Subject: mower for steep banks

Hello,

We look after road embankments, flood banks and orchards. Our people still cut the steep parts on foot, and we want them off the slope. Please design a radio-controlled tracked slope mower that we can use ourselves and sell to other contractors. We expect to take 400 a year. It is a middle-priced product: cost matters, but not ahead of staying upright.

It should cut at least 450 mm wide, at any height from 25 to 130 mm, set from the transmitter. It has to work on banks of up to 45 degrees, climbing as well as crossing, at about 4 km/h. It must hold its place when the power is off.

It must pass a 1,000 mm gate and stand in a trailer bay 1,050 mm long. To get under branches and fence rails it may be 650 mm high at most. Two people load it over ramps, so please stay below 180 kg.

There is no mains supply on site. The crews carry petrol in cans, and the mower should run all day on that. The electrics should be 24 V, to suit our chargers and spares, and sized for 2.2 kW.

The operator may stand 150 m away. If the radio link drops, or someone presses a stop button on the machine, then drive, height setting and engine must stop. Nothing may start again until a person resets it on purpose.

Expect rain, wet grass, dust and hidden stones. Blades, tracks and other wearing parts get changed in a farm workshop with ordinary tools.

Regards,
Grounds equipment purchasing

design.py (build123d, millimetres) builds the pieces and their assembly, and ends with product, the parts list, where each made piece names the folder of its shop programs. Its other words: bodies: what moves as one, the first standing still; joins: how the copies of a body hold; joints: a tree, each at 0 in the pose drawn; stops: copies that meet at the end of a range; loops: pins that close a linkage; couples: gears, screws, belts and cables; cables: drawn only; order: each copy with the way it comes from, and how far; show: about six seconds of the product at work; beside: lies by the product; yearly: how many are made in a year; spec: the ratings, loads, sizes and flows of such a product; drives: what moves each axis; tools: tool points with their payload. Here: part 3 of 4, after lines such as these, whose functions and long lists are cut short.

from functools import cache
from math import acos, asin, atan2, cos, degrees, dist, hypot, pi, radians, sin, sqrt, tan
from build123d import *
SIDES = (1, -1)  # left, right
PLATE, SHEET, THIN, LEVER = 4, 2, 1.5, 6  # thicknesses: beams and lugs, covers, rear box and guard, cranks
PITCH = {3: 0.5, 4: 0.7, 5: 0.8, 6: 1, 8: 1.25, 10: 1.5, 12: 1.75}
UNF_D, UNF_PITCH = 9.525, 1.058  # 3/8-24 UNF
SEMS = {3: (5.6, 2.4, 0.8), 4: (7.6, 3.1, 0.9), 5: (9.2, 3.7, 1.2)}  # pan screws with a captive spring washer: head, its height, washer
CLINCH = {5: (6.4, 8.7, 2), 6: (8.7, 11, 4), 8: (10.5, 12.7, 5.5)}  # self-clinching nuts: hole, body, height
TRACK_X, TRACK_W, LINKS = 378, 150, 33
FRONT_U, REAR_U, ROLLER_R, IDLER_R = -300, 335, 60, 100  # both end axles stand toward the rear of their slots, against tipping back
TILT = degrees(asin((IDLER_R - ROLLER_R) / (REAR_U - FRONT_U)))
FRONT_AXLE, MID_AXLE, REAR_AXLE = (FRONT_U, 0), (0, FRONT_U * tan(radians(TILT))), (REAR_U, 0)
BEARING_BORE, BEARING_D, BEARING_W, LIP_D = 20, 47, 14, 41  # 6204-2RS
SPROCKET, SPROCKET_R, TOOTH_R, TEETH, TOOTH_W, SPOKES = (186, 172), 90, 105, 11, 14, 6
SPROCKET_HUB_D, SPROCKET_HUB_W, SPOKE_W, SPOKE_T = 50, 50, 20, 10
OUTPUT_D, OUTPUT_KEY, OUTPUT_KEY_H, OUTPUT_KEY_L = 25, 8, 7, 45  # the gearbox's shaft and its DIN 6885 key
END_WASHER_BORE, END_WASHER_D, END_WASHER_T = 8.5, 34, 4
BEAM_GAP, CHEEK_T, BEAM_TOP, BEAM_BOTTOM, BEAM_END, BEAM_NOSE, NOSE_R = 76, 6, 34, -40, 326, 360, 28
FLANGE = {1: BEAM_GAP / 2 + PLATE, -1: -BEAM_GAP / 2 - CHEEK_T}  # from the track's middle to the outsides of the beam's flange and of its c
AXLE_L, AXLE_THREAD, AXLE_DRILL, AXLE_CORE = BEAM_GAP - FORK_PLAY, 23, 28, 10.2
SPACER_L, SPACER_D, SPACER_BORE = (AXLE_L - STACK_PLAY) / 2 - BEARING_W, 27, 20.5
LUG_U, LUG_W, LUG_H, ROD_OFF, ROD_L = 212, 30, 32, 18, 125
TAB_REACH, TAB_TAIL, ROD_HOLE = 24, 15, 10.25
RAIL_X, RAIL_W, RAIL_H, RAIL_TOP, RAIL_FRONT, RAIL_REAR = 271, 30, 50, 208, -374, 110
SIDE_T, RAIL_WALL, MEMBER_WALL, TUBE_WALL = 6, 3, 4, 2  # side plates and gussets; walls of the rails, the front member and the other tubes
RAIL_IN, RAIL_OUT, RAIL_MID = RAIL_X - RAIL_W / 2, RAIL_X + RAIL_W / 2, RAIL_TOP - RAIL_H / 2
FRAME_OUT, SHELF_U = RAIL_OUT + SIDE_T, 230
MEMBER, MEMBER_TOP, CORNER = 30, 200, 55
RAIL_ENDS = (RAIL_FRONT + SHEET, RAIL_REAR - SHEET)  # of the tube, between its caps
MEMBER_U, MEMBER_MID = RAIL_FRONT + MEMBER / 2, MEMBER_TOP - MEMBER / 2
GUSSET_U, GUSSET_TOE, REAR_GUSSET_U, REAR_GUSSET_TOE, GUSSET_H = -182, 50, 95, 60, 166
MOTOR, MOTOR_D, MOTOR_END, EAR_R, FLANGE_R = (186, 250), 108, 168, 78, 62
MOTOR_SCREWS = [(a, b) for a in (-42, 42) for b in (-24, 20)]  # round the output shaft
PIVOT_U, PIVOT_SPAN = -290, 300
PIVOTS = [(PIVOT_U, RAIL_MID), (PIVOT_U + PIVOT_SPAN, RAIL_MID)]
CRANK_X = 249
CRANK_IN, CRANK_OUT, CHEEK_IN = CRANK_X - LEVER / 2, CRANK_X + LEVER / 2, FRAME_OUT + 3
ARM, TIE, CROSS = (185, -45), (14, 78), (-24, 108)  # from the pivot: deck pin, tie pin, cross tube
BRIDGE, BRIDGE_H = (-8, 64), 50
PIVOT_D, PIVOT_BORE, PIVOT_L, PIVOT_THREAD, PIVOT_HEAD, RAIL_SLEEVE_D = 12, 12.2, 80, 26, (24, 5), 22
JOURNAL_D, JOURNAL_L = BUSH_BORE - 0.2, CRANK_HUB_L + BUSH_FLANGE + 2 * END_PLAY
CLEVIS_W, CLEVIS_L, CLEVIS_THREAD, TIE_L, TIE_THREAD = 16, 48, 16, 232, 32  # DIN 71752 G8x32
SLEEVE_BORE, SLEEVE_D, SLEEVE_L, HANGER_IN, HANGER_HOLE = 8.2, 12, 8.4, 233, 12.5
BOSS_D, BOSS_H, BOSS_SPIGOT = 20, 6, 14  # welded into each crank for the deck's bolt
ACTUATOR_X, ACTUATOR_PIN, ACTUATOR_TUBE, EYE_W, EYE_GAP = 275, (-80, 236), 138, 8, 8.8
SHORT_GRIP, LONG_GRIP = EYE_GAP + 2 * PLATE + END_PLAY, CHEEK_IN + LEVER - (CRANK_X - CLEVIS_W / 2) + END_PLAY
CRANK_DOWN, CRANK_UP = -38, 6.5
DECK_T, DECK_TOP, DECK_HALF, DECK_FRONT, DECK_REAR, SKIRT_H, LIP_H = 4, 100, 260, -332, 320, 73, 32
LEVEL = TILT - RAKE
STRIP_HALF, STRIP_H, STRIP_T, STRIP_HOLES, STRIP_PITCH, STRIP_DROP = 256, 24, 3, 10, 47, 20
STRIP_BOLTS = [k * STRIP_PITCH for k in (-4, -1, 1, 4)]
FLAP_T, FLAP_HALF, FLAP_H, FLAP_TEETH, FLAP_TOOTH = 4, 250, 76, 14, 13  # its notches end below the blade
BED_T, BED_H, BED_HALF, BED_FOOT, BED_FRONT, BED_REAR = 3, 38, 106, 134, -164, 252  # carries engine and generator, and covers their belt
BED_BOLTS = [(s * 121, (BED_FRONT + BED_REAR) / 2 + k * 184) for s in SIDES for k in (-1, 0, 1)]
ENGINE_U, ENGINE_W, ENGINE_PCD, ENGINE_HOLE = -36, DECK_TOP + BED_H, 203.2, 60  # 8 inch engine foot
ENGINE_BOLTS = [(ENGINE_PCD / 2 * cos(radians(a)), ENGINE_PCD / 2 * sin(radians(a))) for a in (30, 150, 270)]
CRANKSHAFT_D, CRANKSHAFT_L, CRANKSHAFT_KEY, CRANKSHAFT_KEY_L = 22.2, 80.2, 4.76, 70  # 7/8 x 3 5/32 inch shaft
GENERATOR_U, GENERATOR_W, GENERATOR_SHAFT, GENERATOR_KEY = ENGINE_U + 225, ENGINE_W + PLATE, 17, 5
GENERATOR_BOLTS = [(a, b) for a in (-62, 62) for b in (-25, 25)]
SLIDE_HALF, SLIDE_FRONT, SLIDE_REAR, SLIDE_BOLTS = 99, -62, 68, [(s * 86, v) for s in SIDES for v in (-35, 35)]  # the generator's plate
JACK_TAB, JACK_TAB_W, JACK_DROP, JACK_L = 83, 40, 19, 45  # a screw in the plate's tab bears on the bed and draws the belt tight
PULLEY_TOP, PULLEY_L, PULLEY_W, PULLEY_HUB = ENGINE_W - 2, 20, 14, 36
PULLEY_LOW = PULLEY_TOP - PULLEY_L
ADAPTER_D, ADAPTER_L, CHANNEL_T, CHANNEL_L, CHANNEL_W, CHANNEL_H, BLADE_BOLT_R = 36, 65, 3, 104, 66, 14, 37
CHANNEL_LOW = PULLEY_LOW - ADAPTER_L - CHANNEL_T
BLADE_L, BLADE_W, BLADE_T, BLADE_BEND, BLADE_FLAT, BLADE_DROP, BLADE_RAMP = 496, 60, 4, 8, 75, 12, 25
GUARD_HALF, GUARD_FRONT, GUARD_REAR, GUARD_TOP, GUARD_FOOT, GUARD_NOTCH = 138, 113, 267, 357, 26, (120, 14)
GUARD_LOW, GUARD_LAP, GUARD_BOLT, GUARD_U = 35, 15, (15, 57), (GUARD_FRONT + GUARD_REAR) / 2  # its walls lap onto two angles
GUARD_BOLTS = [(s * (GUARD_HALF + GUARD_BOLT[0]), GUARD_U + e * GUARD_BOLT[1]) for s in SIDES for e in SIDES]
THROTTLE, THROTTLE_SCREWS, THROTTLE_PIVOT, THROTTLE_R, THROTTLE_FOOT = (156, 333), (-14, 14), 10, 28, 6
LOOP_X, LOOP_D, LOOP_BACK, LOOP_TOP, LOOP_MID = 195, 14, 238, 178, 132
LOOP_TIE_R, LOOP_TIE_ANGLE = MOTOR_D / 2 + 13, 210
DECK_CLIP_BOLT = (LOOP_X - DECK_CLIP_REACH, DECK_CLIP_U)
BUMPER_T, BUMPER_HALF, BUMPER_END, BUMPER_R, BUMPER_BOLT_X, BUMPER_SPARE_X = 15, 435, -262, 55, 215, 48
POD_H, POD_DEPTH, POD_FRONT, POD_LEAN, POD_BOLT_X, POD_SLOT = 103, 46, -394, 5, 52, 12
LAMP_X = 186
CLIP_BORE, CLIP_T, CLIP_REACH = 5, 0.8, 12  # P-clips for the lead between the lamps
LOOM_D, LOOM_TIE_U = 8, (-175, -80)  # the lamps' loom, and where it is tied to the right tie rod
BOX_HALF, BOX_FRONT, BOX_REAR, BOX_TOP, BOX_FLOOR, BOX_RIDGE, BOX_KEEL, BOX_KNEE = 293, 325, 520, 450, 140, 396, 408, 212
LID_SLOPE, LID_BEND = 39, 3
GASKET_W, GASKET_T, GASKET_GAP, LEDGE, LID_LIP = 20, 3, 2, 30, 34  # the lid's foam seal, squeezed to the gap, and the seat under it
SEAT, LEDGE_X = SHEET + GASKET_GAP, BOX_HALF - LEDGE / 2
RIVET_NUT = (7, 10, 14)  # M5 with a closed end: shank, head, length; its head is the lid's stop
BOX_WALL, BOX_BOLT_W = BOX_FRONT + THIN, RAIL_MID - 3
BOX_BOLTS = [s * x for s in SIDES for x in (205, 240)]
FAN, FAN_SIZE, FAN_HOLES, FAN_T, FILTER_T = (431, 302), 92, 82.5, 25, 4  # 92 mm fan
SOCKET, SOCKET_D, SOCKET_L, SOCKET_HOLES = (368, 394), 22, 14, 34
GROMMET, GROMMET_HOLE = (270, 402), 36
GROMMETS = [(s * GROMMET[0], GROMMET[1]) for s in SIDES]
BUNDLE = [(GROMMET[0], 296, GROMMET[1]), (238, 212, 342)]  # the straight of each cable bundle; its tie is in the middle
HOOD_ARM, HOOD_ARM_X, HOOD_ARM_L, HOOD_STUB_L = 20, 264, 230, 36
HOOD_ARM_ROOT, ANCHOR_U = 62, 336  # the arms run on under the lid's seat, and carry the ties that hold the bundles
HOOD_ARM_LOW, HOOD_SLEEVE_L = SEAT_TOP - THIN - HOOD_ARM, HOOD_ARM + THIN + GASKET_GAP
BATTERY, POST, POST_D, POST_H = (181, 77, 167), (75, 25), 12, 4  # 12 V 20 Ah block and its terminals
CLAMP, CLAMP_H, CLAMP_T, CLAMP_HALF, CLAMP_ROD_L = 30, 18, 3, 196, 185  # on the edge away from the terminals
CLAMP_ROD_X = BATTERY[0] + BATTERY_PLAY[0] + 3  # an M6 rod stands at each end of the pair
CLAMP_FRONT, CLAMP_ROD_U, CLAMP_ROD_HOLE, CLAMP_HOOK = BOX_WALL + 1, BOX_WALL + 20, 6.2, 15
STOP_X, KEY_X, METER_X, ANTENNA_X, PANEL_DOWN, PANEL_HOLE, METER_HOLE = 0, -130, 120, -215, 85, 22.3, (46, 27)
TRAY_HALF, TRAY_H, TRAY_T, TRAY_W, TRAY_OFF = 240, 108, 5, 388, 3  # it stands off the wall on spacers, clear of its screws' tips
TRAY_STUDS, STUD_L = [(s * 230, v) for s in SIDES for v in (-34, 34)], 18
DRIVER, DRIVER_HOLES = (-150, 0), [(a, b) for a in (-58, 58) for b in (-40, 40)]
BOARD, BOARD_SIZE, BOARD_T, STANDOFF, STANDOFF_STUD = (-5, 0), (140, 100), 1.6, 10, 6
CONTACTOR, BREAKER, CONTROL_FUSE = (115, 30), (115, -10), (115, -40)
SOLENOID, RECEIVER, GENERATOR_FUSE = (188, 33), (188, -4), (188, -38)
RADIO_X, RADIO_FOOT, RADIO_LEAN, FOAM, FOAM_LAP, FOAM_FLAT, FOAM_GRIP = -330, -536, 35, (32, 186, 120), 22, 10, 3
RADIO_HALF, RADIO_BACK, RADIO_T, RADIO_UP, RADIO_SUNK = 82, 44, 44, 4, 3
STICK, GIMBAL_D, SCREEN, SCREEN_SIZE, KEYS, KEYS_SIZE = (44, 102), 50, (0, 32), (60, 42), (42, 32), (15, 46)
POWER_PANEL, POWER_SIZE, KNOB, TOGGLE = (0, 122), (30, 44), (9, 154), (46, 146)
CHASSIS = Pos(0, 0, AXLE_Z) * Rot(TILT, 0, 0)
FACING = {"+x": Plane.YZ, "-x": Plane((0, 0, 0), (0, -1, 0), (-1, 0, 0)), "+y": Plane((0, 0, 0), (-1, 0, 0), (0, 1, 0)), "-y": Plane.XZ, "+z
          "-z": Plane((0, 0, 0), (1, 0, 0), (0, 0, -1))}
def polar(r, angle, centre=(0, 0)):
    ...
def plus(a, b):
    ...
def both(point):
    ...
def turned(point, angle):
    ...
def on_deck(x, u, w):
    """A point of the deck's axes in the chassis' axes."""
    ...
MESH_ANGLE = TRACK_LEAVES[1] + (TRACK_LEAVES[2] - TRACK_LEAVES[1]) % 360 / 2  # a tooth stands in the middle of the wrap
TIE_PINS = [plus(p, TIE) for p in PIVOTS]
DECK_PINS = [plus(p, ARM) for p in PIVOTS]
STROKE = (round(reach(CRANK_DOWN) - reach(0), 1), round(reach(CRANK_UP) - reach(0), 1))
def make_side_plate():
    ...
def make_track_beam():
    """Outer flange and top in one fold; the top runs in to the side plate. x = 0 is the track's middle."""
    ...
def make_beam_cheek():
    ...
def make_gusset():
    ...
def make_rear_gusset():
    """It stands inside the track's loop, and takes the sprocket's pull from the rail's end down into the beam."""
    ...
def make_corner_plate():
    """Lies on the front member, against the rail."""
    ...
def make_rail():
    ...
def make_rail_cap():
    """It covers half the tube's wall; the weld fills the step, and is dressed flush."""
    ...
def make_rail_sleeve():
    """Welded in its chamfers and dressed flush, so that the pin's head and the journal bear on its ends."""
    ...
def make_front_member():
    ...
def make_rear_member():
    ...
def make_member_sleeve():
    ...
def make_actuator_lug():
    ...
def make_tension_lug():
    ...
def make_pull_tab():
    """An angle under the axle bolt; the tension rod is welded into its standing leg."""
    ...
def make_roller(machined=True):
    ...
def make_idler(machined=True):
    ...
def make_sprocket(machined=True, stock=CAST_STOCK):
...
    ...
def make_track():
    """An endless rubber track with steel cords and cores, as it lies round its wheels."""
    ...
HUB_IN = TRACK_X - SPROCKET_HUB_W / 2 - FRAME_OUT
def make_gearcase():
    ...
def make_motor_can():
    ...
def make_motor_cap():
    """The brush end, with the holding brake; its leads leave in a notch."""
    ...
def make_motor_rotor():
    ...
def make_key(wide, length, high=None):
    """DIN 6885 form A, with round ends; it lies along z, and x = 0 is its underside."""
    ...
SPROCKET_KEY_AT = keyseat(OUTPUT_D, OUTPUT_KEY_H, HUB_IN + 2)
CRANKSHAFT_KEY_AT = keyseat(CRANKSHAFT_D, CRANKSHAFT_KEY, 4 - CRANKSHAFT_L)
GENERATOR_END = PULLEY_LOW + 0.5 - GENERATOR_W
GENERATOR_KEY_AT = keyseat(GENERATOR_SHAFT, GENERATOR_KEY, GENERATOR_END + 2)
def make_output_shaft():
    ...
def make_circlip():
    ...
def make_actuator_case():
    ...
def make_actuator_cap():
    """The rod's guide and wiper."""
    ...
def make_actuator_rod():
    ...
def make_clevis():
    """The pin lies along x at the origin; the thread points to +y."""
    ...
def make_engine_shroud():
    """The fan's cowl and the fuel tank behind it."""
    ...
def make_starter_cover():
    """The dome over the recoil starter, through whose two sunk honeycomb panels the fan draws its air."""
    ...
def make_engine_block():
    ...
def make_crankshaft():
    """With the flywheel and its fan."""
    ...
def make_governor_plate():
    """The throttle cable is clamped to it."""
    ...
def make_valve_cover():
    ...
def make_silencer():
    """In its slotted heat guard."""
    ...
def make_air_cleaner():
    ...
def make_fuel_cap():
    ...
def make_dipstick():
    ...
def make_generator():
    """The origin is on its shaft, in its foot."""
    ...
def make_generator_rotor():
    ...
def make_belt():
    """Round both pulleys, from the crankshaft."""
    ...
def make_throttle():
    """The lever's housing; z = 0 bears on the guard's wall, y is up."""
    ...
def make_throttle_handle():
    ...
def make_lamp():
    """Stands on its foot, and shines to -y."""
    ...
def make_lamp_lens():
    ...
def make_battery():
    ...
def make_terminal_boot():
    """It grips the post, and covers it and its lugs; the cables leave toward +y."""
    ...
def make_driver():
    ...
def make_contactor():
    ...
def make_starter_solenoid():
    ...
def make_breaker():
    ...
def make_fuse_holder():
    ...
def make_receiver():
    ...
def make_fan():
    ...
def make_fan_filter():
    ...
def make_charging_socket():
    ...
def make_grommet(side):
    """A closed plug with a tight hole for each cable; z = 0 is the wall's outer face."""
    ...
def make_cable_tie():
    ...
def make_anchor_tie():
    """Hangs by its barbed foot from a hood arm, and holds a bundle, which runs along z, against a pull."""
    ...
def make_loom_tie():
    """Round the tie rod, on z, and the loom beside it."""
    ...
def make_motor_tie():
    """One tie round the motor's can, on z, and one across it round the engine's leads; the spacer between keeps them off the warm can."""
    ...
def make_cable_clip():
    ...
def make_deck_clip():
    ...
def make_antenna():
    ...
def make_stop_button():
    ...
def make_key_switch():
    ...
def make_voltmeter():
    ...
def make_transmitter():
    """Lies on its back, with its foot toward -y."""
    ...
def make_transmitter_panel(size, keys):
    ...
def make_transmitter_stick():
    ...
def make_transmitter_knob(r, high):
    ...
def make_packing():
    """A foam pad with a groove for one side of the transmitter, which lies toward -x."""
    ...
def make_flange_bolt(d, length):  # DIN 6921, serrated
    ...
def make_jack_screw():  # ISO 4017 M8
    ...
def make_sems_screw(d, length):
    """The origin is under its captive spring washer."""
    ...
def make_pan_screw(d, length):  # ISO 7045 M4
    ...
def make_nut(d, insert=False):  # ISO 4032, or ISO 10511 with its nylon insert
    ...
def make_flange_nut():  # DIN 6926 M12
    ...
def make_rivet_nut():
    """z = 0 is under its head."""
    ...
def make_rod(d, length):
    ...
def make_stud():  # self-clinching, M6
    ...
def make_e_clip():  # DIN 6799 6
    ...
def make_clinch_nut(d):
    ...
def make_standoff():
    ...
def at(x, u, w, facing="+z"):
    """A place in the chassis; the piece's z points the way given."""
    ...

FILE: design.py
def out(side, x, point=(0, 0), sense=1):
    """A place on that side at (u, w), with z pointing outward (or, with sense -1, inward)."""
    return at(side * x, *point, "+x" if side * sense > 0 else "-x")


def deck_at(x, u, w, facing="+z"):
    """A place in the deck's axes."""
    return at(*on_deck(x, u, w)) * Rot(-LEVEL, 0, 0) * FACING[facing].location


def handed(side, x, u=0, w=0):
    """A place on that side for a piece that is turned end for end on the right."""
    return at(side * x, u, w) * Rot(0, 0, 90 - 90 * side)


def up(z):
    return Pos(0, 0, z)


FLIP = Rot(180, 0, 0)
WHEELS = [out(s, TRACK_X, axle) for s in SIDES for axle in (FRONT_AXLE, MID_AXLE, REAR_AXLE)]
# The eight tensioners, four a beam: side, flange (1 outer, -1 inner), end (1 rear, -1 front)
TENSIONERS = [(s, f, e) for s in SIDES for f in SIDES for e in (-1, 1)]
END_U = {-1: FRONT_U, 1: REAR_U}
TABS = [at(s * (TRACK_X + FLANGE[f]), END_U[e], 0) * Location(Plane((0, 0, 0), (s * f, 0, 0), (0, 0, s * f * e))) for s, f, e in TENSIONERS]
LUGS = [tab * Pos(0, LUG_U - e * END_U[e]) for tab, (_, _, e) in zip(TABS, TENSIONERS)]
AXLE_BOLTS = [p * FACING["+x"].location * up(PLATE) for p in TABS] + [out(s, TRACK_X + FLANGE[f], MID_AXLE, f) for s in SIDES for f in SIDES]
GEARMOTORS = [out(s, FRAME_OUT, SPROCKET) for s in SIDES]
OUTPUTS = [p * Rot(0, 0, 90 + s * (MESH_ANGLE - 90)) for p, s in zip(GEARMOTORS, SIDES)]
CRANKS = [(s, pivot) for pivot in PIVOTS for s in SIDES]  # front left, front right, rear left, rear right
ACTUATOR_RISE = degrees(atan2(TIE_PINS[0][1] - ACTUATOR_PIN[1], ACTUATOR_PIN[0] - TIE_PINS[0][0]))
ACTUATORS = [at(s * ACTUATOR_X, *ACTUATOR_PIN) * Rot(-ACTUATOR_RISE, 0, 0) for s in SIDES]
CLEVISES = [at(s * CRANK_X, *pin) * Rot(0, 0, turn) for s in SIDES for pin, turn in zip(TIE_PINS, (0, 180))]

CRANK_PINS = [out(s, CHEEK_IN + LEVER, TIE_PINS[0]) for s in SIDES]
CLEVIS_PINS = [out(s, CRANK_X + CLEVIS_W / 2, TIE_PINS[1]) for s in SIDES] + [out(s, ACTUATOR_X + EYE_GAP / 2 + PLATE, ACTUATOR_PIN) for s in SIDES]
BOSSES = [out(s, CRANK_IN, plus(pivot, ARM), -1) for s, pivot in CRANKS]
HANGERS = [at(s * (HANGER_IN + LEVER / 2), *plus(pivot, ARM)) * Rot(-LEVEL, 0, 0) for s, pivot in CRANKS]
DECK, ENGINE, GENERATOR = deck_at(0, 0, DECK_TOP), deck_at(0, ENGINE_U, ENGINE_W), deck_at(0, GENERATOR_U, GENERATOR_W)
SLIDE = GENERATOR * up(-PLATE)
JACK = SLIDE * Pos(0, JACK_TAB, -JACK_DROP) * FACING["+y"].location
BLADE = deck_at(0, ENGINE_U, CHANNEL_LOW - BLADE_T)
LIPS = [deck_at(0, DECK_FRONT, DECK_TOP - STRIP_DROP, "-y"), deck_at(0, DECK_REAR, DECK_TOP - STRIP_DROP, "+y")]
STRIP_FIXINGS = [p * Pos(x, 0) for p in LIPS for x in STRIP_BOLTS]
BED_FIXINGS, GUARD_FIXINGS = [[DECK * Pos(x, u) for x, u in points] for points in (BED_BOLTS, GUARD_BOLTS)]
DECK_CLIP = DECK * Pos(*DECK_CLIP_BOLT) * Rot(0, 0, -90)
SLIDE_FIXINGS = [SLIDE * Pos(*p) for p in SLIDE_BOLTS]
THROTTLE_AT = deck_at(-GUARD_HALF, *THROTTLE, "-x")
THROTTLE_FIXINGS = [THROTTLE_AT * Pos(u, 0) for u in THROTTLE_SCREWS]
BUMPER_FIXINGS = [at(s * BUMPER_BOLT_X, RAIL_FRONT - BUMPER_T, MEMBER_MID, "-y") for s in SIDES]
POD_FIXINGS = [at(s * POD_BOLT_X, MEMBER_U, MEMBER_TOP + SHEET) for s in SIDES]
LAMPS = [at(s * LAMP_X, MEMBER_U, MEMBER_TOP) for s in SIDES]
LOUVRE_PLACES = [at(0, POD_FRONT, MEMBER_TOP) * Rot(90 + POD_LEAN, 0, 0) * up(SHEET / 2) * Rot(0, 90 - 90 * s, 0) for s in SIDES]
BOX_FIXINGS = [at(x, BOX_FRONT, BOX_BOLT_W, "-y") for x in BOX_BOLTS]
HOOD_FIXINGS = [at(x, u, BOX_TOP) for x, u in HOOD_BOLTS]
LID_FIXINGS = [CHASSIS * face.location * Pos(*point) for face, points in LID_SCREWS for point in points]
BATTERY_U, BATTERY_TOP = BOX_WALL + BATTERY[1] / 2, BOX_FLOOR + THIN + BATTERY[2]
BATTERIES = [at(s * BATTERY[0] / 2, BATTERY_U, BOX_FLOOR + THIN) for s in SIDES]
# Each terminal's x, and the angle from the rear at which its cables leave
PLUS, MINUS = (-BATTERY[0] / 2 - POST[0], -25), (BATTERY[0] / 2 + POST[0], 0)
LINK_PLUS, LINK_MINUS = (BATTERY[0] / 2 - POST[0], -20), (POST[0] - BATTERY[0] / 2, 20)
BOOTS = [at(x, BATTERY_U + POST[1], BATTERY_TOP) * Rot(0, 0, turn) for x, turn in (PLUS, LINK_PLUS, MINUS, LINK_MINUS)]
CLAMP_RODS = [at(s * CLAMP_ROD_X, CLAMP_ROD_U, 0) for s in SIDES]
TRAY = at(0, BOX_WALL + TRAY_OFF, TRAY_W, "+y")
ON_TRAY, ON_LID = TRAY * up(TRAY_T), CHASSIS * PANEL.location
FAN_AT, SOCKET_AT = out(1, BOX_HALF + THIN, FAN), out(1, BOX_HALF + THIN, SOCKET)
VENT_AT = out(-1, BOX_HALF + THIN, FAN)
CABLE_TIES = [CHASSIS * Location(Plane((a + b) / 2, z_dir=b - a)) for a, b in [[Vector(s * x, u, w) for x, u, w in BUNDLE] for s in SIDES]]
ANCHOR_TIES = [at(x, ANCHOR_U, w, "-y" if x > 0 else "+y") for x, w in GROMMETS]
RADIO_FRAME = Pos(RADIO_X, RADIO_FOOT, -FOAM_FLAT) * Rot(90 - RADIO_LEAN, 0, 0)
RADIO = RADIO_FRAME * Pos(0, RADIO_UP, RADIO_BACK)


def copies(places, piece):
    return [place * piece for place in places]


def shifted(places, *moves):
    return [place * move for place in places for move in moves]


def spots(points, z=0):
    return [Pos(*point, z) for point in points]


if __name__ == "__main__":
    shaft_ends = [*shifted(OUTPUTS, up(HUB_IN + SPROCKET_HUB_W)), deck_at(0, GENERATOR_U, PULLEY_LOW, "-z")]
    pod_clips = shifted(POD_FIXINGS, up(-SHEET - MEMBER) * Rot(0, 180, 0))
    roller, idler, boot, fuse_holder = make_roller(), make_idler(), make_terminal_boot(), make_fuse_holder()
    assembly = Compound(children=[
        # Frame
        *copies([at(s * RAIL_X, 0, RAIL_MID) for s in SIDES], make_rail()),  # Rail
        *copies([at(s * RAIL_X, u, RAIL_MID, facing) for s in SIDES for u, facing in zip(RAIL_ENDS, ("-y", "+y"))], make_rail_cap()),  # Rail cap
        at(0, MEMBER_U, MEMBER_MID) * make_front_member(),  # Front member-1
        at(0, BOX_FRONT - RAIL_W / 2, RAIL_MID - 3) * make_rear_member(),  # Rear member-1
        *copies(BOX_FIXINGS, make_member_sleeve()),  # Member sleeve
        *copies([out(s, RAIL_IN, pivot) for s, pivot in CRANKS], make_rail_sleeve()),  # Rail sleeve
        *copies([at(s * RAIL_IN, RAIL_FRONT + MEMBER_WALL, MEMBER_TOP) * Rot(0, 0, 45 + 45 * s) for s in SIDES], make_corner_plate()),  # Corner plate
        *copies([at(RAIL_OUT, 0, 0), at(-FRAME_OUT, 0, 0)], make_side_plate()),  # Side plate
        *copies([handed(s, TRACK_X) for s in SIDES], make_track_beam()),  # Track beam
        *copies([at(s * (TRACK_X + FLANGE[-1] + CHEEK_T / 2), 0, 0) for s in SIDES], make_beam_cheek()),  # Beam cheek
        *copies([handed(s, FRAME_OUT, GUSSET_U, BEAM_TOP) for s in SIDES], make_gusset()),  # Gusset
        *copies([handed(s, FRAME_OUT, REAR_GUSSET_U, BEAM_TOP) for s in SIDES], make_rear_gusset()),  # Rear gusset
        *copies([at(s * (ACTUATOR_X + f * (EYE_GAP + PLATE) / 2), *ACTUATOR_PIN) for s in SIDES for f in SIDES], make_actuator_lug()),  # Actuator lug
        *copies(LUGS, make_tension_lug()),  # Tension lug
        # Wheels and tensioners
        *copies([WHEELS[k] for k in (0, 1, 3, 4)], roller),  # Roller
        *copies([WHEELS[k] for k in (2, 5)], idler),  # Idler
        *copies(shifted(WHEELS, up(-BEARING_W), up(0)), ring(28.8, BEARING_D, BEARING_W, 0.3)),  # Bearing outer ring
        *copies(shifted(WHEELS, up(-BEARING_W), up(0)), ring(BEARING_BORE, 28.6, BEARING_W)),  # Bearing inner ring
        *copies(shifted(WHEELS, up(BEARING_W)), make_circlip()),  # Circlip
        *copies(WHEELS, make_axle()),  # Axle
        *copies(shifted(WHEELS, up(-BEARING_W - SPACER_L), up(BEARING_W)), make_wheel_spacer()),  # Wheel spacer
        *copies(TABS, make_pull_tab()),  # Pull tab
        *copies(shifted(TABS, Pos(ROD_OFF, PLATE - TAB_REACH) * FACING["+y"].location), make_rod(10, ROD_L)),  # Tension rod
        *copies(shifted(LUGS, Pos(ROD_OFF, LEVER / 2) * FACING["+y"].location, Pos(ROD_OFF, -LEVER / 2) * FACING["-y"].location), make_nut(10)),  # Tension nut
        *copies(AXLE_BOLTS, make_flange_bolt(12, 25)),  # Axle bolt
        *copies([at(s * TRACK_X, 0, 0) for s in SIDES], make_track()),  # Track
        # Track drives
        *copies(GEARMOTORS, make_gearcase()),  # Gearcase
        *copies(GEARMOTORS, make_motor_can()),  # Track motor
        *copies(GEARMOTORS, make_motor_cap()),  # Motor brake cap
        *copies(GEARMOTORS, make_motor_rotor()),  # Motor rotor
        *copies(OUTPUTS, make_output_shaft()),  # Output shaft
        *copies(shifted(GEARMOTORS, *[p * FLIP for p in spots(MOTOR_SCREWS, -SIDE_T)]), make_flange_bolt(8, 20)),  # Motor screw
        *copies(shifted(OUTPUTS, SPROCKET_KEY_AT), make_key(OUTPUT_KEY, OUTPUT_KEY_L, OUTPUT_KEY_H)),  # Sprocket key
        *copies(shifted(OUTPUTS, up(HUB_IN + SPROCKET_HUB_W / 2)), make_sprocket()),  # Sprocket
        *copies(shaft_ends, make_end_washer()),  # End washer
        *copies(shifted(shaft_ends, up(END_WASHER_T)), make_flange_bolt(8, 20)),  # End bolt
        # Lift
        *copies([at(s * CRANK_X, *PIVOTS[0]) for s in SIDES], make_front_crank()),  # Front crank
        *copies([at(s * CRANK_X, *PIVOTS[1]) for s in SIDES], make_rear_crank()),  # Rear crank
        *copies([at(s * (CHEEK_IN + LEVER / 2), *PIVOTS[0]) for s in SIDES], make_crank_cheek()),  # Crank cheek
        *copies([at(s * (CHEEK_IN + CRANK_OUT) / 2, *plus(PIVOTS[0], BRIDGE)) for s in SIDES], make_cheek_bridge()),  # Cheek bridge
        at(0, *plus(PIVOTS[0], CROSS)) * make_cross_tube(),  # Cross tube-1
        *copies([out(s, CRANK_OUT, pivot, -1) for s, pivot in CRANKS], make_crank_hub()),  # Crank hub
        *copies([out(s, CRANK_OUT, pivot) for s, pivot in CRANKS], make_pivot_bush()),  # Pivot bush
        *copies([out(s, RAIL_IN, pivot, -1) for s, pivot in CRANKS], make_pivot_journal()),  # Pivot journal
        *copies([out(s, FRAME_OUT, pivot) for s, pivot in CRANKS], make_pivot_pin()),  # Pivot pin
        *copies([out(s, RAIL_IN - JOURNAL_L, pivot, -1) for s, pivot in CRANKS], make_flange_nut()),  # Pivot nut
        *copies([at(s * CRANK_X, TIE_PINS[0][0] + PIVOT_SPAN / 2, TIE_PINS[0][1], "+y") for s in SIDES], make_tie_rod()),  # Tie rod
        *copies(CLEVISES, make_clevis()),  # Clevis
        *copies(shifted(CLEVISES, Pos(0, CLEVIS_L) * FACING["+y"].location * Rot(0, 0, 30)), make_nut(8)),  # Tie nut
        *copies(CRANK_PINS, make_crank_pin()),  # Crank pin
        *copies(CLEVIS_PINS, make_clevis_pin()),  # Clevis pin
        *copies([*shifted(CRANK_PINS, up(-LONG_GRIP - 0.72) * Rot(0, 0, -90)), *shifted(CLEVIS_PINS, up(-SHORT_GRIP - 0.72) * Rot(0, 0, -90))], make_e_clip()),  # Pin clip
        *copies(ACTUATORS, make_actuator_case()),  # Actuator
        *copies(ACTUATORS, make_actuator_cap()),  # Actuator cap
        *copies(ACTUATORS, make_actuator_rod()),  # Actuator rod
        *copies(BOSSES, make_link_boss()),  # Link boss
        *copies(shifted(BOSSES, up(BOSS_H)), make_link_sleeve()),  # Link sleeve
        *copies(shifted(BOSSES, up(BOSS_H + SLEEVE_L)), make_flange_bolt(8, 20)),  # Link bolt
        *copies([at(-CRANK_X, u, TIE_PINS[0][1], "-y") for u in LOOM_TIE_U], make_loom_tie()),  # Loom tie
        # Deck
        DECK * make_deck(),  # Deck-1
        *copies(HANGERS[:2], make_deck_link()),  # Deck link
        *copies(HANGERS[2:], make_rear_deck_link()),  # Rear deck link
        LIPS[0] * make_front_flap(),  # Front flap-1
        LIPS[1] * make_rear_flap(),  # Rear flap-1
        *copies(shifted(LIPS, up(FLAP_T)), make_clamp_strip()),  # Clamp strip
        *copies(shifted(STRIP_FIXINGS, up(FLAP_T + STRIP_T)), make_flange_bolt(6, 20)),  # Strip bolt
        *copies(shifted(STRIP_FIXINGS, up(-DECK_T) * FLIP), make_nut(6, True)),  # Strip nut
        ENGINE * make_engine_block(),  # Engine block-1
        ENGINE * make_crankshaft(),  # Crankshaft-1
        ENGINE * make_engine_shroud(),  # Engine shroud-1
        ENGINE * make_starter_cover(),  # Starter cover-1
        ENGINE * make_valve_cover(),  # Valve cover-1
        ENGINE * make_governor_plate(),  # Governor plate-1
        ENGINE * make_silencer(),  # Silencer-1
        ENGINE * make_air_cleaner(),  # Air cleaner-1
        ENGINE * make_fuel_cap(),  # Fuel cap-1
        ENGINE * make_dipstick(),  # Dipstick-1
        GENERATOR * make_generator(),  # Generator-1
        GENERATOR * make_generator_rotor(),  # Generator rotor-1
        DECK * make_engine_bed(),  # Engine bed-1
        *copies(shifted(BED_FIXINGS, up(BED_T)) + shifted(SLIDE_FIXINGS, up(-BED_T) * FLIP) + [JACK * FLIP], make_clinch_nut(8)),  # Bed nut
        *copies(shifted(BED_FIXINGS, up(-DECK_T) * FLIP), make_flange_bolt(8, 16)),  # Bed bolt
        *copies([ENGINE * p * FLIP for p in spots(ENGINE_BOLTS, -BED_T)], make_flange_bolt(8, 20)),  # Engine bolt
        SLIDE * make_generator_plate(),  # Generator plate-1
        *copies([SLIDE * p * FLIP for p in spots(GENERATOR_BOLTS)], make_flange_bolt(8, 16)),  # Generator bolt
        *copies(shifted(SLIDE_FIXINGS, up(PLATE)), make_flange_bolt(8, 16)),  # Slide bolt
        JACK * up(BED_REAR - GENERATOR_U - JACK_TAB + JACK_L) * make_jack_screw(),  # Jack screw-1
        JACK * up(PLATE) * make_nut(8),  # Jack nut-1
        ENGINE * CRANKSHAFT_KEY_AT * make_key(CRANKSHAFT_KEY, CRANKSHAFT_KEY_L),  # Crankshaft key-1
        GENERATOR * GENERATOR_KEY_AT * make_key(GENERATOR_KEY, 16),  # Generator key-1
        deck_at(0, ENGINE_U, PULLEY_LOW) * make_engine_pulley(),  # Engine pulley-1
        deck_at(0, GENERATOR_U, PULLEY_LOW) * make_generator_pulley(),  # Generator pulley-1
        deck_at(0, ENGINE_U, PULLEY_LOW + PULLEY_W / 2) * make_belt(),  # Belt-1
        deck_at(0, ENGINE_U, PULLEY_LOW - ADAPTER_L) * make_blade_sleeve(),  # Blade sleeve-1
        deck_at(0, ENGINE_U, CHANNEL_LOW) * make_blade_channel(),  # Blade channel-1
        BLADE * make_blade(),  # Blade-1
        BLADE * FLIP * make_flange_bolt(UNF_D, 32),  # Blade bolt-1
        *copies([BLADE * Pos(s * BLADE_BOLT_R, 0) * FLIP for s in SIDES], make_flange_bolt(8, 20)),  # Blade side bolt
        *copies([BLADE * Pos(s * BLADE_BOLT_R, 0, BLADE_T + CHANNEL_T) for s in SIDES], make_nut(8, True)),  # Blade nut
        DECK * make_guard(),  # Guard-1
        *copies([DECK * Pos(s * GUARD_HALF, GUARD_U) * Rot(0, 0, 90 - 90 * s) for s in SIDES], make_guard_foot()),  # Guard foot
        *copies(shifted(GUARD_FIXINGS, up(THIN)), make_flange_bolt(6, 12)),  # Guard bolt
        *copies(shifted(GUARD_FIXINGS, up(-DECK_T) * FLIP), make_clinch_nut(6)),  # Guard nut
        THROTTLE_AT * make_throttle(),  # Throttle-1
        THROTTLE_AT * make_throttle_handle(),  # Throttle handle-1
        *copies(shifted(THROTTLE_FIXINGS, up(THROTTLE_FOOT)), make_sems_screw(5, 12)),  # Throttle screw
        *copies(shifted(THROTTLE_FIXINGS, up(-THIN) * FLIP), make_clinch_nut(5)),  # Throttle nut
        DECK_CLIP * make_deck_clip(),  # Deck clip-1
        DECK_CLIP * up(2 * CLIP_T) * make_flange_bolt(6, 12),  # Clip bolt-1
        DECK_CLIP * up(-DECK_T) * FLIP * make_clinch_nut(6),  # Clip nut-1
        at(LOOP_X, *MOTOR, "+x") * Rot(0, 0, LOOP_TIE_ANGLE) * make_motor_tie(),  # Motor tie-1
        # Bumper and lamps
        at(0, RAIL_FRONT - BUMPER_T / 2, MEMBER_MID) * make_bumper(),  # Bumper-1
        *copies(BUMPER_FIXINGS, make_flange_bolt(8, 60)),  # Bumper bolt
        *copies(shifted(BUMPER_FIXINGS, up(-BUMPER_T - MEMBER) * FLIP), make_nut(8, True)),  # Bumper nut
        at(0, POD_FRONT, MEMBER_TOP) * make_lamp_housing(),  # Lamp housing-1
        *copies(LOUVRE_PLACES, make_louvre()),  # Louvre
        *copies(POD_FIXINGS, make_flange_bolt(6, 45)),  # Pod bolt
        *copies(pod_clips, make_cable_clip()),  # Cable clip
        *copies(shifted(pod_clips, up(2 * CLIP_T)), make_nut(6, True)),  # Pod nut
        *copies(LAMPS, make_lamp()),  # Lamp
        *copies(LAMPS, make_lamp_lens()),  # Lamp lens
        *copies(shifted(LAMPS, up(-MEMBER) * FLIP), make_flange_bolt(6, 40)),  # Lamp bolt
        # Rear box and hood
        CHASSIS * make_box_shell(),  # Box shell-1
        at(BOX_HALF, 0, 0) * make_left_box_end(),  # Left box end-1
        at(-BOX_HALF - THIN, 0, 0) * make_right_box_end(),  # Right box end-1
        *copies([at(s * LEDGE_X, 0, 0) for s in SIDES], make_box_ledge()),  # Box ledge
        *copies([at(s * HOOD_ARM_X, BOX_FRONT, HOOD_ARM_LOW + HOOD_ARM / 2) for s in SIDES], make_hood_arm()),  # Hood arm
        *copies([at(s * HOOD_ARM_X, BOX_FRONT - HOOD_ARM_L, HOOD_ARM_LOW + HOOD_ARM / 2, "-y") for s in SIDES], make_hood_arm_cap()),  # Hood arm cap
        at(0, BOX_FRONT, HOOD_ARM_LOW + HOOD_ARM / 2) * make_hood_stub(),  # Hood stub-1
        *copies(shifted(HOOD_FIXINGS, up(-SHEET - HOOD_SLEEVE_L)), make_hood_sleeve()),  # Hood sleeve
        *copies(shifted(BOX_FIXINGS, up(RAIL_W)), make_flange_bolt(8, 40)),  # Box bolt
        *copies(shifted(BOX_FIXINGS, up(-THIN) * FLIP), make_clinch_nut(8)),  # Box nut
        at(0, 0, BOX_TOP) * make_hood(),  # Hood-1
        *copies(HOOD_FIXINGS, make_flange_bolt(6, 35)),  # Hood bolt
        *copies(shifted(HOOD_FIXINGS, up(-SHEET - HOOD_SLEEVE_L) * FLIP), make_nut(6, True)),  # Hood nut
        CHASSIS * make_box_lid(),  # Box lid-1
        CHASSIS * make_lid_gasket(),  # Lid gasket-1
        *copies(shifted(LID_FIXINGS, up(-SEAT)), make_rivet_nut()),  # Lid nut
        *copies(LID_FIXINGS, make_sems_screw(5, 12)),  # Lid screw
        at(GROMMET[0], BOX_FRONT, GROMMET[1], "+y") * make_grommet(1),  # Grommet-1
        at(-GROMMET[0], BOX_FRONT, GROMMET[1], "+y") * make_grommet(-1),  # Right grommet-1
        *copies(CABLE_TIES, make_cable_tie()),  # Cable tie
        *copies(ANCHOR_TIES, make_anchor_tie()),  # Anchor tie
        # Electrics
        *copies(BATTERIES, make_battery()),  # Battery
        *copies(BOOTS[:2], boot),  # Plus boot
        *copies(BOOTS[2:], boot),  # Minus boot
        at(0, CLAMP_FRONT, BATTERY_TOP) * make_battery_clamp(),  # Battery clamp-1
        *copies(shifted(CLAMP_RODS, up(BATTERY_TOP + CLAMP_T + 4)), make_rod(6, CLAMP_ROD_L)),  # Clamp rod
        *copies(shifted(CLAMP_RODS, up(BOX_FLOOR) * FLIP), make_nut(6, True)),  # Clamp nut
        TRAY * make_electrics_tray(),  # Electrics tray-1
        *copies([TRAY * p for p in spots(TRAY_STUDS, -TRAY_OFF - THIN)], make_stud()),  # Tray stud
        *copies([TRAY * p for p in spots(TRAY_STUDS, -TRAY_OFF)], ring(6.4, 12, TRAY_OFF)),  # Tray spacer
        *copies([TRAY * p for p in spots(TRAY_STUDS, TRAY_T)], make_nut(6, True)),  # Tray nut
        ON_TRAY * Pos(*DRIVER) * make_driver(),  # Motor driver-1
        ON_TRAY * Pos(*CONTACTOR) * make_contactor(),  # Contactor-1
        ON_TRAY * Pos(*SOLENOID) * make_starter_solenoid(),  # Starter solenoid-1
        ON_TRAY * Pos(*BREAKER) * make_breaker(),  # Breaker-1
        ON_TRAY * Pos(*CONTROL_FUSE) * fuse_holder,  # Control fuse-1
        ON_TRAY * Pos(*GENERATOR_FUSE) * fuse_holder,  # Generator fuse-1
        ON_TRAY * Pos(*RECEIVER) * make_receiver(),  # Receiver-1
        *copies([ON_TRAY * p for p in spots(TRAY_M4, 3)], make_sems_screw(4, 10)),  # Unit screw
        *copies([ON_TRAY * p for p in spots(TRAY_M3)], make_standoff()),  # Standoff
        ON_TRAY * Pos(*BOARD, STANDOFF) * make_control_board(),  # Control board-1
        *copies([ON_TRAY * p for p in spots(TRAY_M3, STANDOFF + BOARD_T)], make_sems_screw(3, 8)),  # Board screw
        FAN_AT * up(-THIN - FAN_T) * make_fan(),  # Fan-1
        *copies([FAN_AT, VENT_AT], make_fan_filter()),  # Fan filter
        VENT_AT * up(FILTER_T) * make_rain_cover(),  # Rain cover-1
        *copies([VENT_AT * p for p in spots(FAN_SCREWS, FILTER_T + THIN)], make_pan_screw(4, 16)),  # Cover screw
        *copies([FAN_AT * p for p in spots(FAN_SCREWS, FILTER_T)], make_pan_screw(4, 40)),  # Fan screw
        SOCKET_AT * make_charging_socket(),  # Charging socket-1
        *copies([SOCKET_AT * p for p in spots(SOCKET_SCREWS, 3)], make_pan_screw(4, 12)),  # Socket screw
        *copies([*[FAN_AT * p * FLIP for p in spots(FAN_SCREWS, -THIN - FAN_T)], *[SOCKET_AT * p * FLIP for p in spots(SOCKET_SCREWS, -THIN)], *[VENT_AT * p * FLIP for p in spots(FAN_SCREWS, -THIN)]], make_nut(4, True)),  # Wall nut

        ON_LID * Pos(-STOP_X, 0) * make_stop_button(),  # Stop button-1
        ON_LID * Pos(-KEY_X, 0) * make_key_switch(),  # Key switch-1
        ON_LID * Pos(-ANTENNA_X, 0) * make_antenna(),  # Antenna-1
        *copies([ON_LID * Pos(-x, 0, -SHEET) * FLIP for x in (STOP_X, KEY_X, ANTENNA_X)], ring(22, 29, 6, 1)),  # Panel nut
        ON_LID * Pos(-METER_X, 0) * make_voltmeter(),  # Voltmeter-1
        # Transmitter
        RADIO * make_transmitter(),  # Transmitter-1
        *copies([RADIO * p for p in spots(both(STICK), RADIO_T - RADIO_SUNK)], make_transmitter_stick()),  # Transmitter stick
        RADIO * Pos(*SCREEN, RADIO_T - RADIO_SUNK) * make_transmitter_panel(SCREEN_SIZE, 0),  # Transmitter screen-1
        *copies([RADIO * p for p in spots(both(KEYS), RADIO_T - RADIO_SUNK)], make_transmitter_panel(KEYS_SIZE, 3)),  # Transmitter keys
        RADIO * Pos(*POWER_PANEL, RADIO_T - RADIO_SUNK) * make_transmitter_panel(POWER_SIZE, 1),  # Transmitter power key-1
        *copies([RADIO * p for p in spots(both(KNOB), RADIO_T)], make_transmitter_knob(6, 10)),  # Transmitter knob
        *copies([RADIO * p for p in spots(both(TOGGLE), RADIO_T)], make_transmitter_knob(2, 16)),  # Transmitter toggle
        *copies([RADIO_FRAME * Pos(s * RADIO_HALF, FOAM[1] / 2, FOAM[2] / 2) * Rot(0, 0, 90 - 90 * s) for s in SIDES], make_packing()),  # Packing foam
    ])


# ---------------------------------------------------------------- product
YELLOW, BLACK, ZINC, ALLOY, BOLT_STEEL = "#f2b022 paint", "black paint", "zinc steel", "aluminium", "bolt steel 23MnB4"
S235, S355, DC01, FREE, IRON = "mild steel S235", "structural steel S355", "steel DC01", "free-cutting steel 11SMnPb30", "ductile iron"


def made(material, finish, *names, **more):
    return {name: {"folder": name.lower().replace(" ", "_"), "material": material, "finish": finish, **more} for name in names}


def standard(what, *names, **more):
    return {name: {"bought": what, **more} for name in names}


def bought(what, material, finish, grams, *threads):
    return {"bought": what, "material": material, "finish": finish, "grams": grams, **({"threads": list(threads)} if threads else {})}


def thread(male, d, start, end, pitch=None):
    return {"male": male, "d": d, "pitch": pitch or PITCH[d], "from": list(start), "to": list(end)}


def flange_bolts(d, length, *names):
    grams = round(d * d * (length + 3 * d) / 190, 1)
    return {name: bought(f"serrated flange bolt DIN 6921 M{d}x{length}", BOLT_STEEL, ZINC, grams, thread(True, d, (0, 0, 0), (0, 0, -length))) for name in names}


def sems_screws(d, length, grams, *names):
    shank = thread(True, d, (0, 0, 0), (0, 0, SEMS[d][2] - length))
    return {name: bought(f"pan screw M{d}x{length} with captive spring washer", BOLT_STEEL, ZINC, grams, shank) for name in names}


GEARMOTOR = "24 V 800 W brushed DC motor with 30:1 gearbox and spring-applied brake"
ACTUATOR = f"24 V 50 W linear actuator 1500 N, stroke {STROKE[1] - STROKE[0]:.0f} to order, self-locking lead screw, limit switches"
PETROL = "Rato RV225 vertical-shaft petrol engine (four-stroke motor) 224 cc 4.5 kW with tank, recoil and 24 V starter"
BEARING = "sealed ball bearing 6204-2RS C3"
DYNAMO = "28 V 1500 W generator with regulator"
WORK_LAMP, RADIO_SET, LEVER_SET = "work lamp with 12 LEDs, 24 V 18 W", "2.4 GHz twin-stick transmitter", "throttle lever with friction hinge and Bowden cable"

pieces = {
    **made(S355, YELLOW, "Side plate", "Track beam", "Gusset", "Rear gusset"),
    **made(S235, YELLOW, "Rail", "Rail cap", "Rail sleeve", "Front member", "Corner plate", "Rear member", "Member sleeve", "Beam cheek", "Actuator lug",
           "Tension lug", "Pull tab", "Front crank", "Rear crank", "Crank hub", "Crank cheek", "Cheek bridge", "Clamp strip", "Hood arm", "Hood arm cap",
           "Hood stub", "Hood sleeve"),
    **made(S235, YELLOW, "Link boss", threads=[thread(False, 8, (0, 0, BOSS_H), (0, 0, -LEVER))]),
    **made(DC01, YELLOW, "Guard", "Guard foot", "Lamp housing", "Louvre", "Box shell", "Left box end", "Right box end", "Box ledge"),
    **made("aluminium 5052-H32", YELLOW, "Box lid", "Hood", "Rain cover"),
    **made(S235, BLACK, "Cross tube"),
    **made(S235, BLACK, "Deck", "Deck link", "Rear deck link", "Engine bed", "Generator plate", "Blade sleeve", "Blade channel", "Bumper", "Battery clamp"),
    **made(IRON, BLACK, "Roller", "Idler", "Sprocket"),
    **made(FREE, ZINC, "Wheel spacer", "End washer", "Clevis pin", "Link sleeve", "Pivot journal", "Engine pulley", "Generator pulley"),
    **made("alloy steel 42CrMo4", ZINC, "Crank pin"),
    **made(FREE, ZINC, "Axle", threads=[thread(False, 12, (0, 0, s * AXLE_L / 2), (0, 0, s * (AXLE_L / 2 - AXLE_THREAD))) for s in SIDES]),
    **made("steel C45", ZINC, "Pivot pin", threads=[thread(True, PIVOT_D, (0, 0, PIVOT_THREAD - PIVOT_L), (0, 0, -PIVOT_L))]),
    **made(S235, ZINC, "Tie rod", threads=[thread(True, 8, (0, 0, s * TIE_L / 2), (0, 0, s * (TIE_L / 2 - TIE_THREAD))) for s in SIDES]),
    **made("phosphor bronze", "bronze", "Pivot bush"),
    **made("alloy steel 42CrMo4", "blackened steel", "Blade"),
    **made("rubber NR", "black rubber", "Front flap", "Rear flap"),
    **made("aluminium 6061-T6", ALLOY, "Electrics tray",
           threads=[thread(False, d, (*p, 0), (*p, TRAY_T)) for d, points in ((4, TRAY_M4), (3, TRAY_M3)) for p in points]),
    **made("FR4", "green", "Control board"),
    **standard(f"ROD M10x{ROD_L}", "Tension rod", finish="blackened steel"),
    **standard("ISO4032 M10", "Tension nut", finish="blackened steel"),
    **standard(f"ROD M6x{CLAMP_ROD_L}", "Clamp rod"),
    **standard(f"ISO4017 M8x{JACK_L}", "Jack screw"),
    **standard("ISO7045 M4x12", "Socket screw"),
    **standard("ISO7045 M4x16", "Cover screw"),
    **standard("ISO7045 M4x40", "Fan screw"),
    **standard("ISO4032 M8", "Tie nut", "Jack nut"),
    **standard("ISO7040 M8", "Blade nut", "Bumper nut"),
    **standard("ISO7040 M6", "Strip nut", "Pod nut", "Hood nut", "Clamp nut", "Tray nut"),
    **standard("ISO10511 M4", "Wall nut"),
    **standard("DIN6799 6", "Pin clip"),
    **standard("CLINCH M5", "Throttle nut"),
    **standard("CLINCH M6", "Guard nut", "Clip nut"),
    **standard(f"STUD M6x{STUD_L}", "Tray stud"),
    **flange_bolts(12, 25, "Axle bolt"),
    **flange_bolts(8, 16, "Bed bolt", "Generator bolt", "Slide bolt"),
    **flange_bolts(8, 20, "Motor screw", "End bolt", "Link bolt", "Engine bolt", "Blade side bolt"),
    **flange_bolts(8, 40, "Box bolt"),
    **flange_bolts(8, 60, "Bumper bolt"),
    **flange_bolts(6, 12, "Guard bolt", "Clip bolt"),
    **flange_bolts(6, 20, "Strip bolt"),
    **flange_bolts(6, 35, "Hood bolt"),
    **flange_bolts(6, 40, "Lamp bolt"),
    **flange_bolts(6, 45, "Pod bolt"),
    **sems_screws(5, 12, 3.5, "Lid screw", "Throttle screw"),
    **sems_screws(4, 10, 1.8, "Unit screw"),
    **sems_screws(3, 8, 0.8, "Board screw"),
    **{name: bought("self-clinching nut M8", "steel", ZINC, 3.5, thread(False, 8, (0, 0, -0.9), (0, 0, CLINCH[8][2]))) for name in ("Bed nut", "Box nut")},
    "Lid nut": bought("closed-end rivet nut M5 with a 2 mm spacer head", "steel", ZINC, 3, thread(False, 5, (0, 0, GASKET_GAP), (0, 0, 2 - RIVET_NUT[2]))),
    "Tray spacer": bought("spacer ring 6.4x12x3", "steel", ZINC, 2),
    "Pivot nut": bought("flange lock nut DIN 6926 M12 with nylon insert", "steel", ZINC, 21, thread(False, 12, (0, 0, 0), (0, 0, 14.4))),
    "Bearing outer ring": bought(BEARING, "bearing steel 100Cr6", "steel", 76),
    "Bearing inner ring": bought(BEARING, "bearing steel 100Cr6", "steel", 34),
    "Circlip": {**bought("circlip DIN 472 47x1.75", "spring steel", "blackened steel", 7), "flexible": True},
    "Sprocket key": bought("parallel key DIN 6885 A 8x7x45", "steel C45", "steel", 19),
    "Generator key": bought("parallel key DIN 6885 A 5x5x16", "steel C45", "steel", 3),
    "Crankshaft key": bought("parallel key 3/16 inch x 70", "steel C45", "steel", 12),
    "Blade bolt": bought("serrated flange bolt 3/8-24 UNF x 32, grade 8", BOLT_STEEL, ZINC, 29, thread(True, UNF_D, (0, 0, 0), (0, 0, -32), UNF_PITCH)),
    "Clevis": bought("clevis DIN 71752 G8x32", "steel", ZINC, 50, thread(False, 8, (0, CLEVIS_L, 0), (0, CLEVIS_L - CLEVIS_THREAD, 0))),
    "Standoff": bought("hexagon spacer M3x10, male and female", "brass", "brass", 2, thread(True, 3, (0, 0, 0), (0, 0, -STANDOFF_STUD)),
                       thread(False, 3, (0, 0, STANDOFF), (0, 0, STANDOFF - 7))),
    "Track": bought("rubber track 150x60x33 with steel cords and cores", "rubber NR", "black rubber", 9000),
    "Belt": bought("V-belt XPZ 750", "rubber CR", "black rubber", 55),
    "Gearcase": bought(GEARMOTOR, ALLOY, ALLOY, 1500, *[thread(False, 8, (*p, 0), (*p, 16)) for p in MOTOR_SCREWS]),
    "Track motor": bought(GEARMOTOR, "steel", BLACK, 2300),
    "Motor brake cap": bought(GEARMOTOR, ALLOY, ALLOY, 500),
    "Motor rotor": bought(GEARMOTOR, "steel", "copper", 1900),
    "Output shaft": bought(GEARMOTOR, "steel", "steel", 800, thread(False, 8, (0, 0, HUB_IN + SPROCKET_HUB_W - 0.5), (0, 0, HUB_IN + SPROCKET_HUB_W - 22.5))),
    "Actuator": bought(ACTUATOR, ALLOY, ALLOY, 800),
    "Actuator cap": bought(ACTUATOR, "acetal (POM)", "black plastic", 10),
    "Actuator rod": bought(ACTUATOR, ALLOY, "chrome", 140),
    "Engine block": bought(PETROL, ALLOY, "#3a3b3d paint", 7500, *[thread(False, 8, (*p, 0), (*p, 20)) for p in ENGINE_BOLTS]),
    "Crankshaft": bought(PETROL, "steel", "steel", 4300, thread(False, UNF_D, (0, 0, -CRANKSHAFT_L), (0, 0, 34 - CRANKSHAFT_L), UNF_PITCH)),
    "Engine shroud": bought(PETROL, "PP", "#202124 plastic", 1000),
    "Starter cover": bought(PETROL, "PP", "#202124 plastic", 500),
    "Valve cover": bought(PETROL, "steel", ZINC, 120),
    "Governor plate": bought(PETROL, "steel", ZINC, 60),
    "Silencer": bought(PETROL, "steel", BLACK, 900),
    "Air cleaner": bought(PETROL, "PP", "#202124 plastic", 600),
    "Fuel cap": bought(PETROL, "PA6", "black plastic", 40),
    "Dipstick": bought(PETROL, "PA6", "#f2a022 plastic", 40),
    "Generator": bought(DYNAMO, ALLOY, ALLOY, 2600, *[thread(False, 8, (*p, 0), (*p, 16)) for p in GENERATOR_BOLTS]),
    "Generator rotor": bought(DYNAMO, "steel", "steel", 1700, thread(False, 8, (0, 0, GENERATOR_END), (0, 0, GENERATOR_END + 20))),
    "Throttle": bought(LEVER_SET, "PA6", "black plastic", 110),
    "Throttle handle": bought(LEVER_SET, "PA6", "#b3202c plastic", 20),
    "Lamp": bought(WORK_LAMP, ALLOY, BLACK, 240, thread(False, 6, (0, 0, 0), (0, 0, 14))),
    "Lamp lens": bought(WORK_LAMP, "PC", "chrome", 20),
    "Battery": bought("sealed lead-acid battery 12 V 20 Ah", "ABS", "black plastic", 6000),
    "Plus boot": bought("red battery terminal boot", "rubber EPDM", "red rubber", 6),
    "Minus boot": bought("black battery terminal boot", "rubber EPDM", "black rubber", 6),
    "Motor driver": bought("two-channel brushed motor driver 24 V, 2 x 80 A peak, with brake outputs", ALLOY, BLACK, 480),
    "Contactor": bought("DC contactor 24 V 100 A", "PBT-GF30", "black plastic", 190),
    "Starter solenoid": bought("starter solenoid 100 A, 24 V coil", "steel", ZINC, 160),
    "Breaker": bought("circuit breaker (resettable fuse) 32 V 100 A", "PBT-GF30", "black plastic", 70),
    "Control fuse": bought("covered fuse holder with studs, and its fuse 32 V 10 A", "PBT-GF30", "black plastic", 30),
    "Generator fuse": bought("covered fuse holder with studs, and its MIDI fuse 32 V 70 A", "PBT-GF30", "black plastic", 35),
    "Receiver": bought("2.4 GHz receiver 5 V, 8 channels, failsafe that stops its pulses", "ABS", "black plastic", 15),
    "Fan": bought("fan 92x25 24 V 2 W", "PBT-GF30", "black plastic", 90),
    "Fan filter": bought("filter guard for a 92 mm fan", "ABS", "black plastic", 20),
    "Charging socket": bought("capped charging socket 32 V 10 A", "PA6", "black plastic", 20),
    "Grommet": bought("rubber cable entry grommet 36 mm, pierced for 8 cables", "rubber EPDM", "black rubber", 9),
    "Right grommet": bought("rubber cable entry grommet 36 mm, pierced for 5 cables", "rubber EPDM", "black rubber", 10),
    "Lid gasket": bought("self-adhesive sealing strip 20x3 of soft closed-cell EPDM foam, 1.8 m", "foam", "black rubber", 14),
    "Cable tie": {**bought("cable tie 4.8 mm", "PA6", "white plastic", 1), "flexible": True},
    "Anchor tie": bought("cable tie 4.8 mm with a barbed stand-off foot", "PA6", "black plastic", 2),
    "Loom tie": {**bought("black cable tie 4.8 mm", "PA6", "black plastic", 1), "flexible": True},
    "Motor tie": {**bought("pair of black heat-stabilised cable ties 4.8 mm on a crossing spacer", "PA6", "black plastic", 4), "flexible": True},
    "Cable clip": bought("P-clip 5 mm with an M6 eye", "steel", ZINC, 3),
    "Deck clip": bought("rubber-lined P-clip 14 mm with an M6 eye", "steel", ZINC, 10),
    "Antenna": bought("2.4 GHz puck antenna with M22 stud and coaxial lead", "ABS", "black plastic", 60, thread(True, 22, (0, 0, 0), (0, 0, -12), 1)),
    "Stop button": bought("emergency stop switch 22 mm, latching, 2 NC", "PA6", "red plastic", 50, thread(True, 22, (0, 0, 0), (0, 0, -12), 1)),
    "Key switch": bought("key switch 22 mm 24 V 10 A, off, on and sprung reset", "zinc", "chrome", 50, thread(True, 22, (0, 0, 0), (0, 0, -12), 1)),
    "Panel nut": bought("panel nut M22x1", "PA6", "black plastic", 2, thread(False, 22, (0, 0, 0), (0, 0, 6), 1)),
    "Voltmeter": bought("snap-in panel voltmeter 30 V", "ABS", "black plastic", 20),
    "Transmitter": bought(RADIO_SET, "ABS", "#d4d4d0 plastic", 520),
    "Transmitter stick": bought(RADIO_SET, "ABS", "black plastic", 10),
    "Transmitter screen": bought(RADIO_SET, "PC", "#55635c plastic", 20),
    "Transmitter keys": bought(RADIO_SET, "ABS", "#4d5f70 plastic", 3),
    "Transmitter power key": bought(RADIO_SET, "ABS", "#4d5f70 plastic", 3),
    "Transmitter knob": bought(RADIO_SET, "ABS", "black plastic", 2),
    "Transmitter toggle": bought(RADIO_SET, "steel", "chrome", 3),
    "Packing foam": {**bought("foam packing sleeve", "foam", "white", 15), "prop": True},
}


def c(name, *numbers):
    return [f"{name}-{n}" for n in numbers or (1,)]


def every(name, count):
    return c(name, *range(1, count + 1))


def place(x, u, w):
    return list((CHASSIS * Pos(x, u, w)).position)


def way(x, u, w):
    return [x, *turned((u, w), TILT)]


def hinge(name, on, moves, point, axis=(1, 0, 0), **more):
    return {"name": name, "type": "hinge", "on": on, "moves": moves, "at": place(*point), "axis": way(*axis), **more}


def pin(a, b, point):
    return {"between": [a, b], "at": place(*point), "axis": [1, 0, 0]}


def put(names, direction=None, travel=40, **more):
    return {"put": names, **({"from": way(*direction), "travel": travel} if direction else {}), **more}


def group(name, steps, direction=None, travel=40, **more):
    return [{"group": name, "steps": steps}, put([f"@{name}"], direction, travel, **more)]


UP, DOWN, FORE, AFT = (0, 0, 1), (0, 0, -1), (0, -1, 0), (0, 1, 0)
DECK_UP, DECK_DOWN, DECK_FORE, DECK_AFT = [(0, *turned(v[1:], -LEVEL)) for v in (UP, DOWN, FORE, AFT)]
OFF_LID = (0, *polar(1, 90 - LID_SLOPE))
HANDS = [(1, "left", 1), (2, "right", -1)]  # number of the copy, name, side
WHEEL_NAMES = [f"{hand} {name}" for _, hand, _ in HANDS for name in ("front roller", "middle roller", "rear idler")]
WHEEL_COPIES = ["Roller-1", "Roller-2", "Idler-1", "Roller-3", "Roller-4", "Idler-2"]
ENGINE_COPIES = [f"{n}-1" for n in ("Engine block", "Engine shroud", "Starter cover", "Valve cover", "Governor plate", "Silencer", "Air cleaner", "Fuel cap",
                                    "Dipstick")]
TRAY_UNITS = [f"{n}-1" for n in ("Motor driver", "Contactor", "Starter solenoid", "Breaker", "Control fuse", "Generator fuse", "Receiver")]
RADIO_COPIES = ["Transmitter-1", "Transmitter screen-1", "Transmitter power key-1",
                *[copy for name in ("stick", "keys", "knob", "toggle") for copy in every(f"Transmitter {name}", 2)]]
DECK_LINKS, CRANK_COPIES = every("Deck link", 2) + every("Rear deck link", 2), every("Front crank", 2) + every("Rear crank", 2)
BOOT_BATTERIES = dict(zip(every("Plus boot", 2) + every("Minus boot", 2), c("Battery", 2, 1, 1, 2)))


def on_crank(n):
    """What a crank carries at its pivot, and for the deck."""
    return [f"{name}-{n}" for name in ("Crank hub", "Pivot bush", "Link boss", "Link sleeve", "Link bolt")]


bodies = {
    "frame": ["Rail-1"],
    "front cranks": [*every("Front crank", 2), *every("Crank cheek", 2), *every("Cheek bridge", 2), "Cross tube-1", *every("Crank pin", 2),
                     *c("Pin clip", 1, 2), *on_crank(1), *on_crank(2)],
    "deck": ["Deck-1", *DECK_LINKS, "Front flap-1", "Rear flap-1", *every("Clamp strip", 2), *every("Strip bolt", 8), *every("Strip nut", 8),
             "Engine bed-1", *every("Bed nut", 11), *every("Bed bolt", 6), *ENGINE_COPIES, *every("Engine bolt", 3), "Belt-1",
             "Generator-1", "Generator plate-1", *every("Generator bolt", 4), *every("Slide bolt", 4), "Jack screw-1", "Jack nut-1",
             "Guard-1", *every("Guard foot", 2), *every("Guard bolt", 4), *every("Guard nut", 4),
             "Throttle-1", *every("Throttle screw", 2), *every("Throttle nut", 2), "Deck clip-1", "Clip bolt-1", "Clip nut-1"],
    "throttle": ["Throttle handle-1"],
    "blade": ["Crankshaft-1", "Crankshaft key-1", "Engine pulley-1", "Blade sleeve-1", "Blade channel-1", "Blade-1", "Blade bolt-1",
              *every("Blade side bolt", 2), *every("Blade nut", 2)],
    "generator": ["Generator rotor-1", "Generator key-1", "Generator pulley-1", "End washer-3", "End bolt-3"],
}
joints = [
    hinge("front cranks", "frame", "front cranks", (0, *PIVOTS[0]), range=[CRANK_DOWN, CRANK_UP]),
    hinge("deck", "front cranks", "deck", (0, *DECK_PINS[0])),
    hinge("blade", "deck", "blade", on_deck(0, ENGINE_U, ENGINE_W), DECK_DOWN),
    hinge("generator", "deck", "generator", on_deck(0, GENERATOR_U, GENERATOR_W), DECK_DOWN),
    hinge("throttle", "deck", "throttle", on_deck(-GUARD_HALF - 14, THROTTLE[0], THROTTLE[1] + THROTTLE_PIVOT), range=[-25, 25],
          holds_by=["Throttle-1", "Throttle handle-1"]),
]
loops, drives = [], [{"joint": "blade", "by": ["Engine block-1", "Crankshaft-1"], "rated": 12, "peak": 14, "speed": 18000}]  # 3000 rpm, 78 m/s at the tips
couples = [{"follows": "generator", "drive": "blade", "between": ["Generator pulley-1", "Engine pulley-1"], "belt": "Belt-1"}]
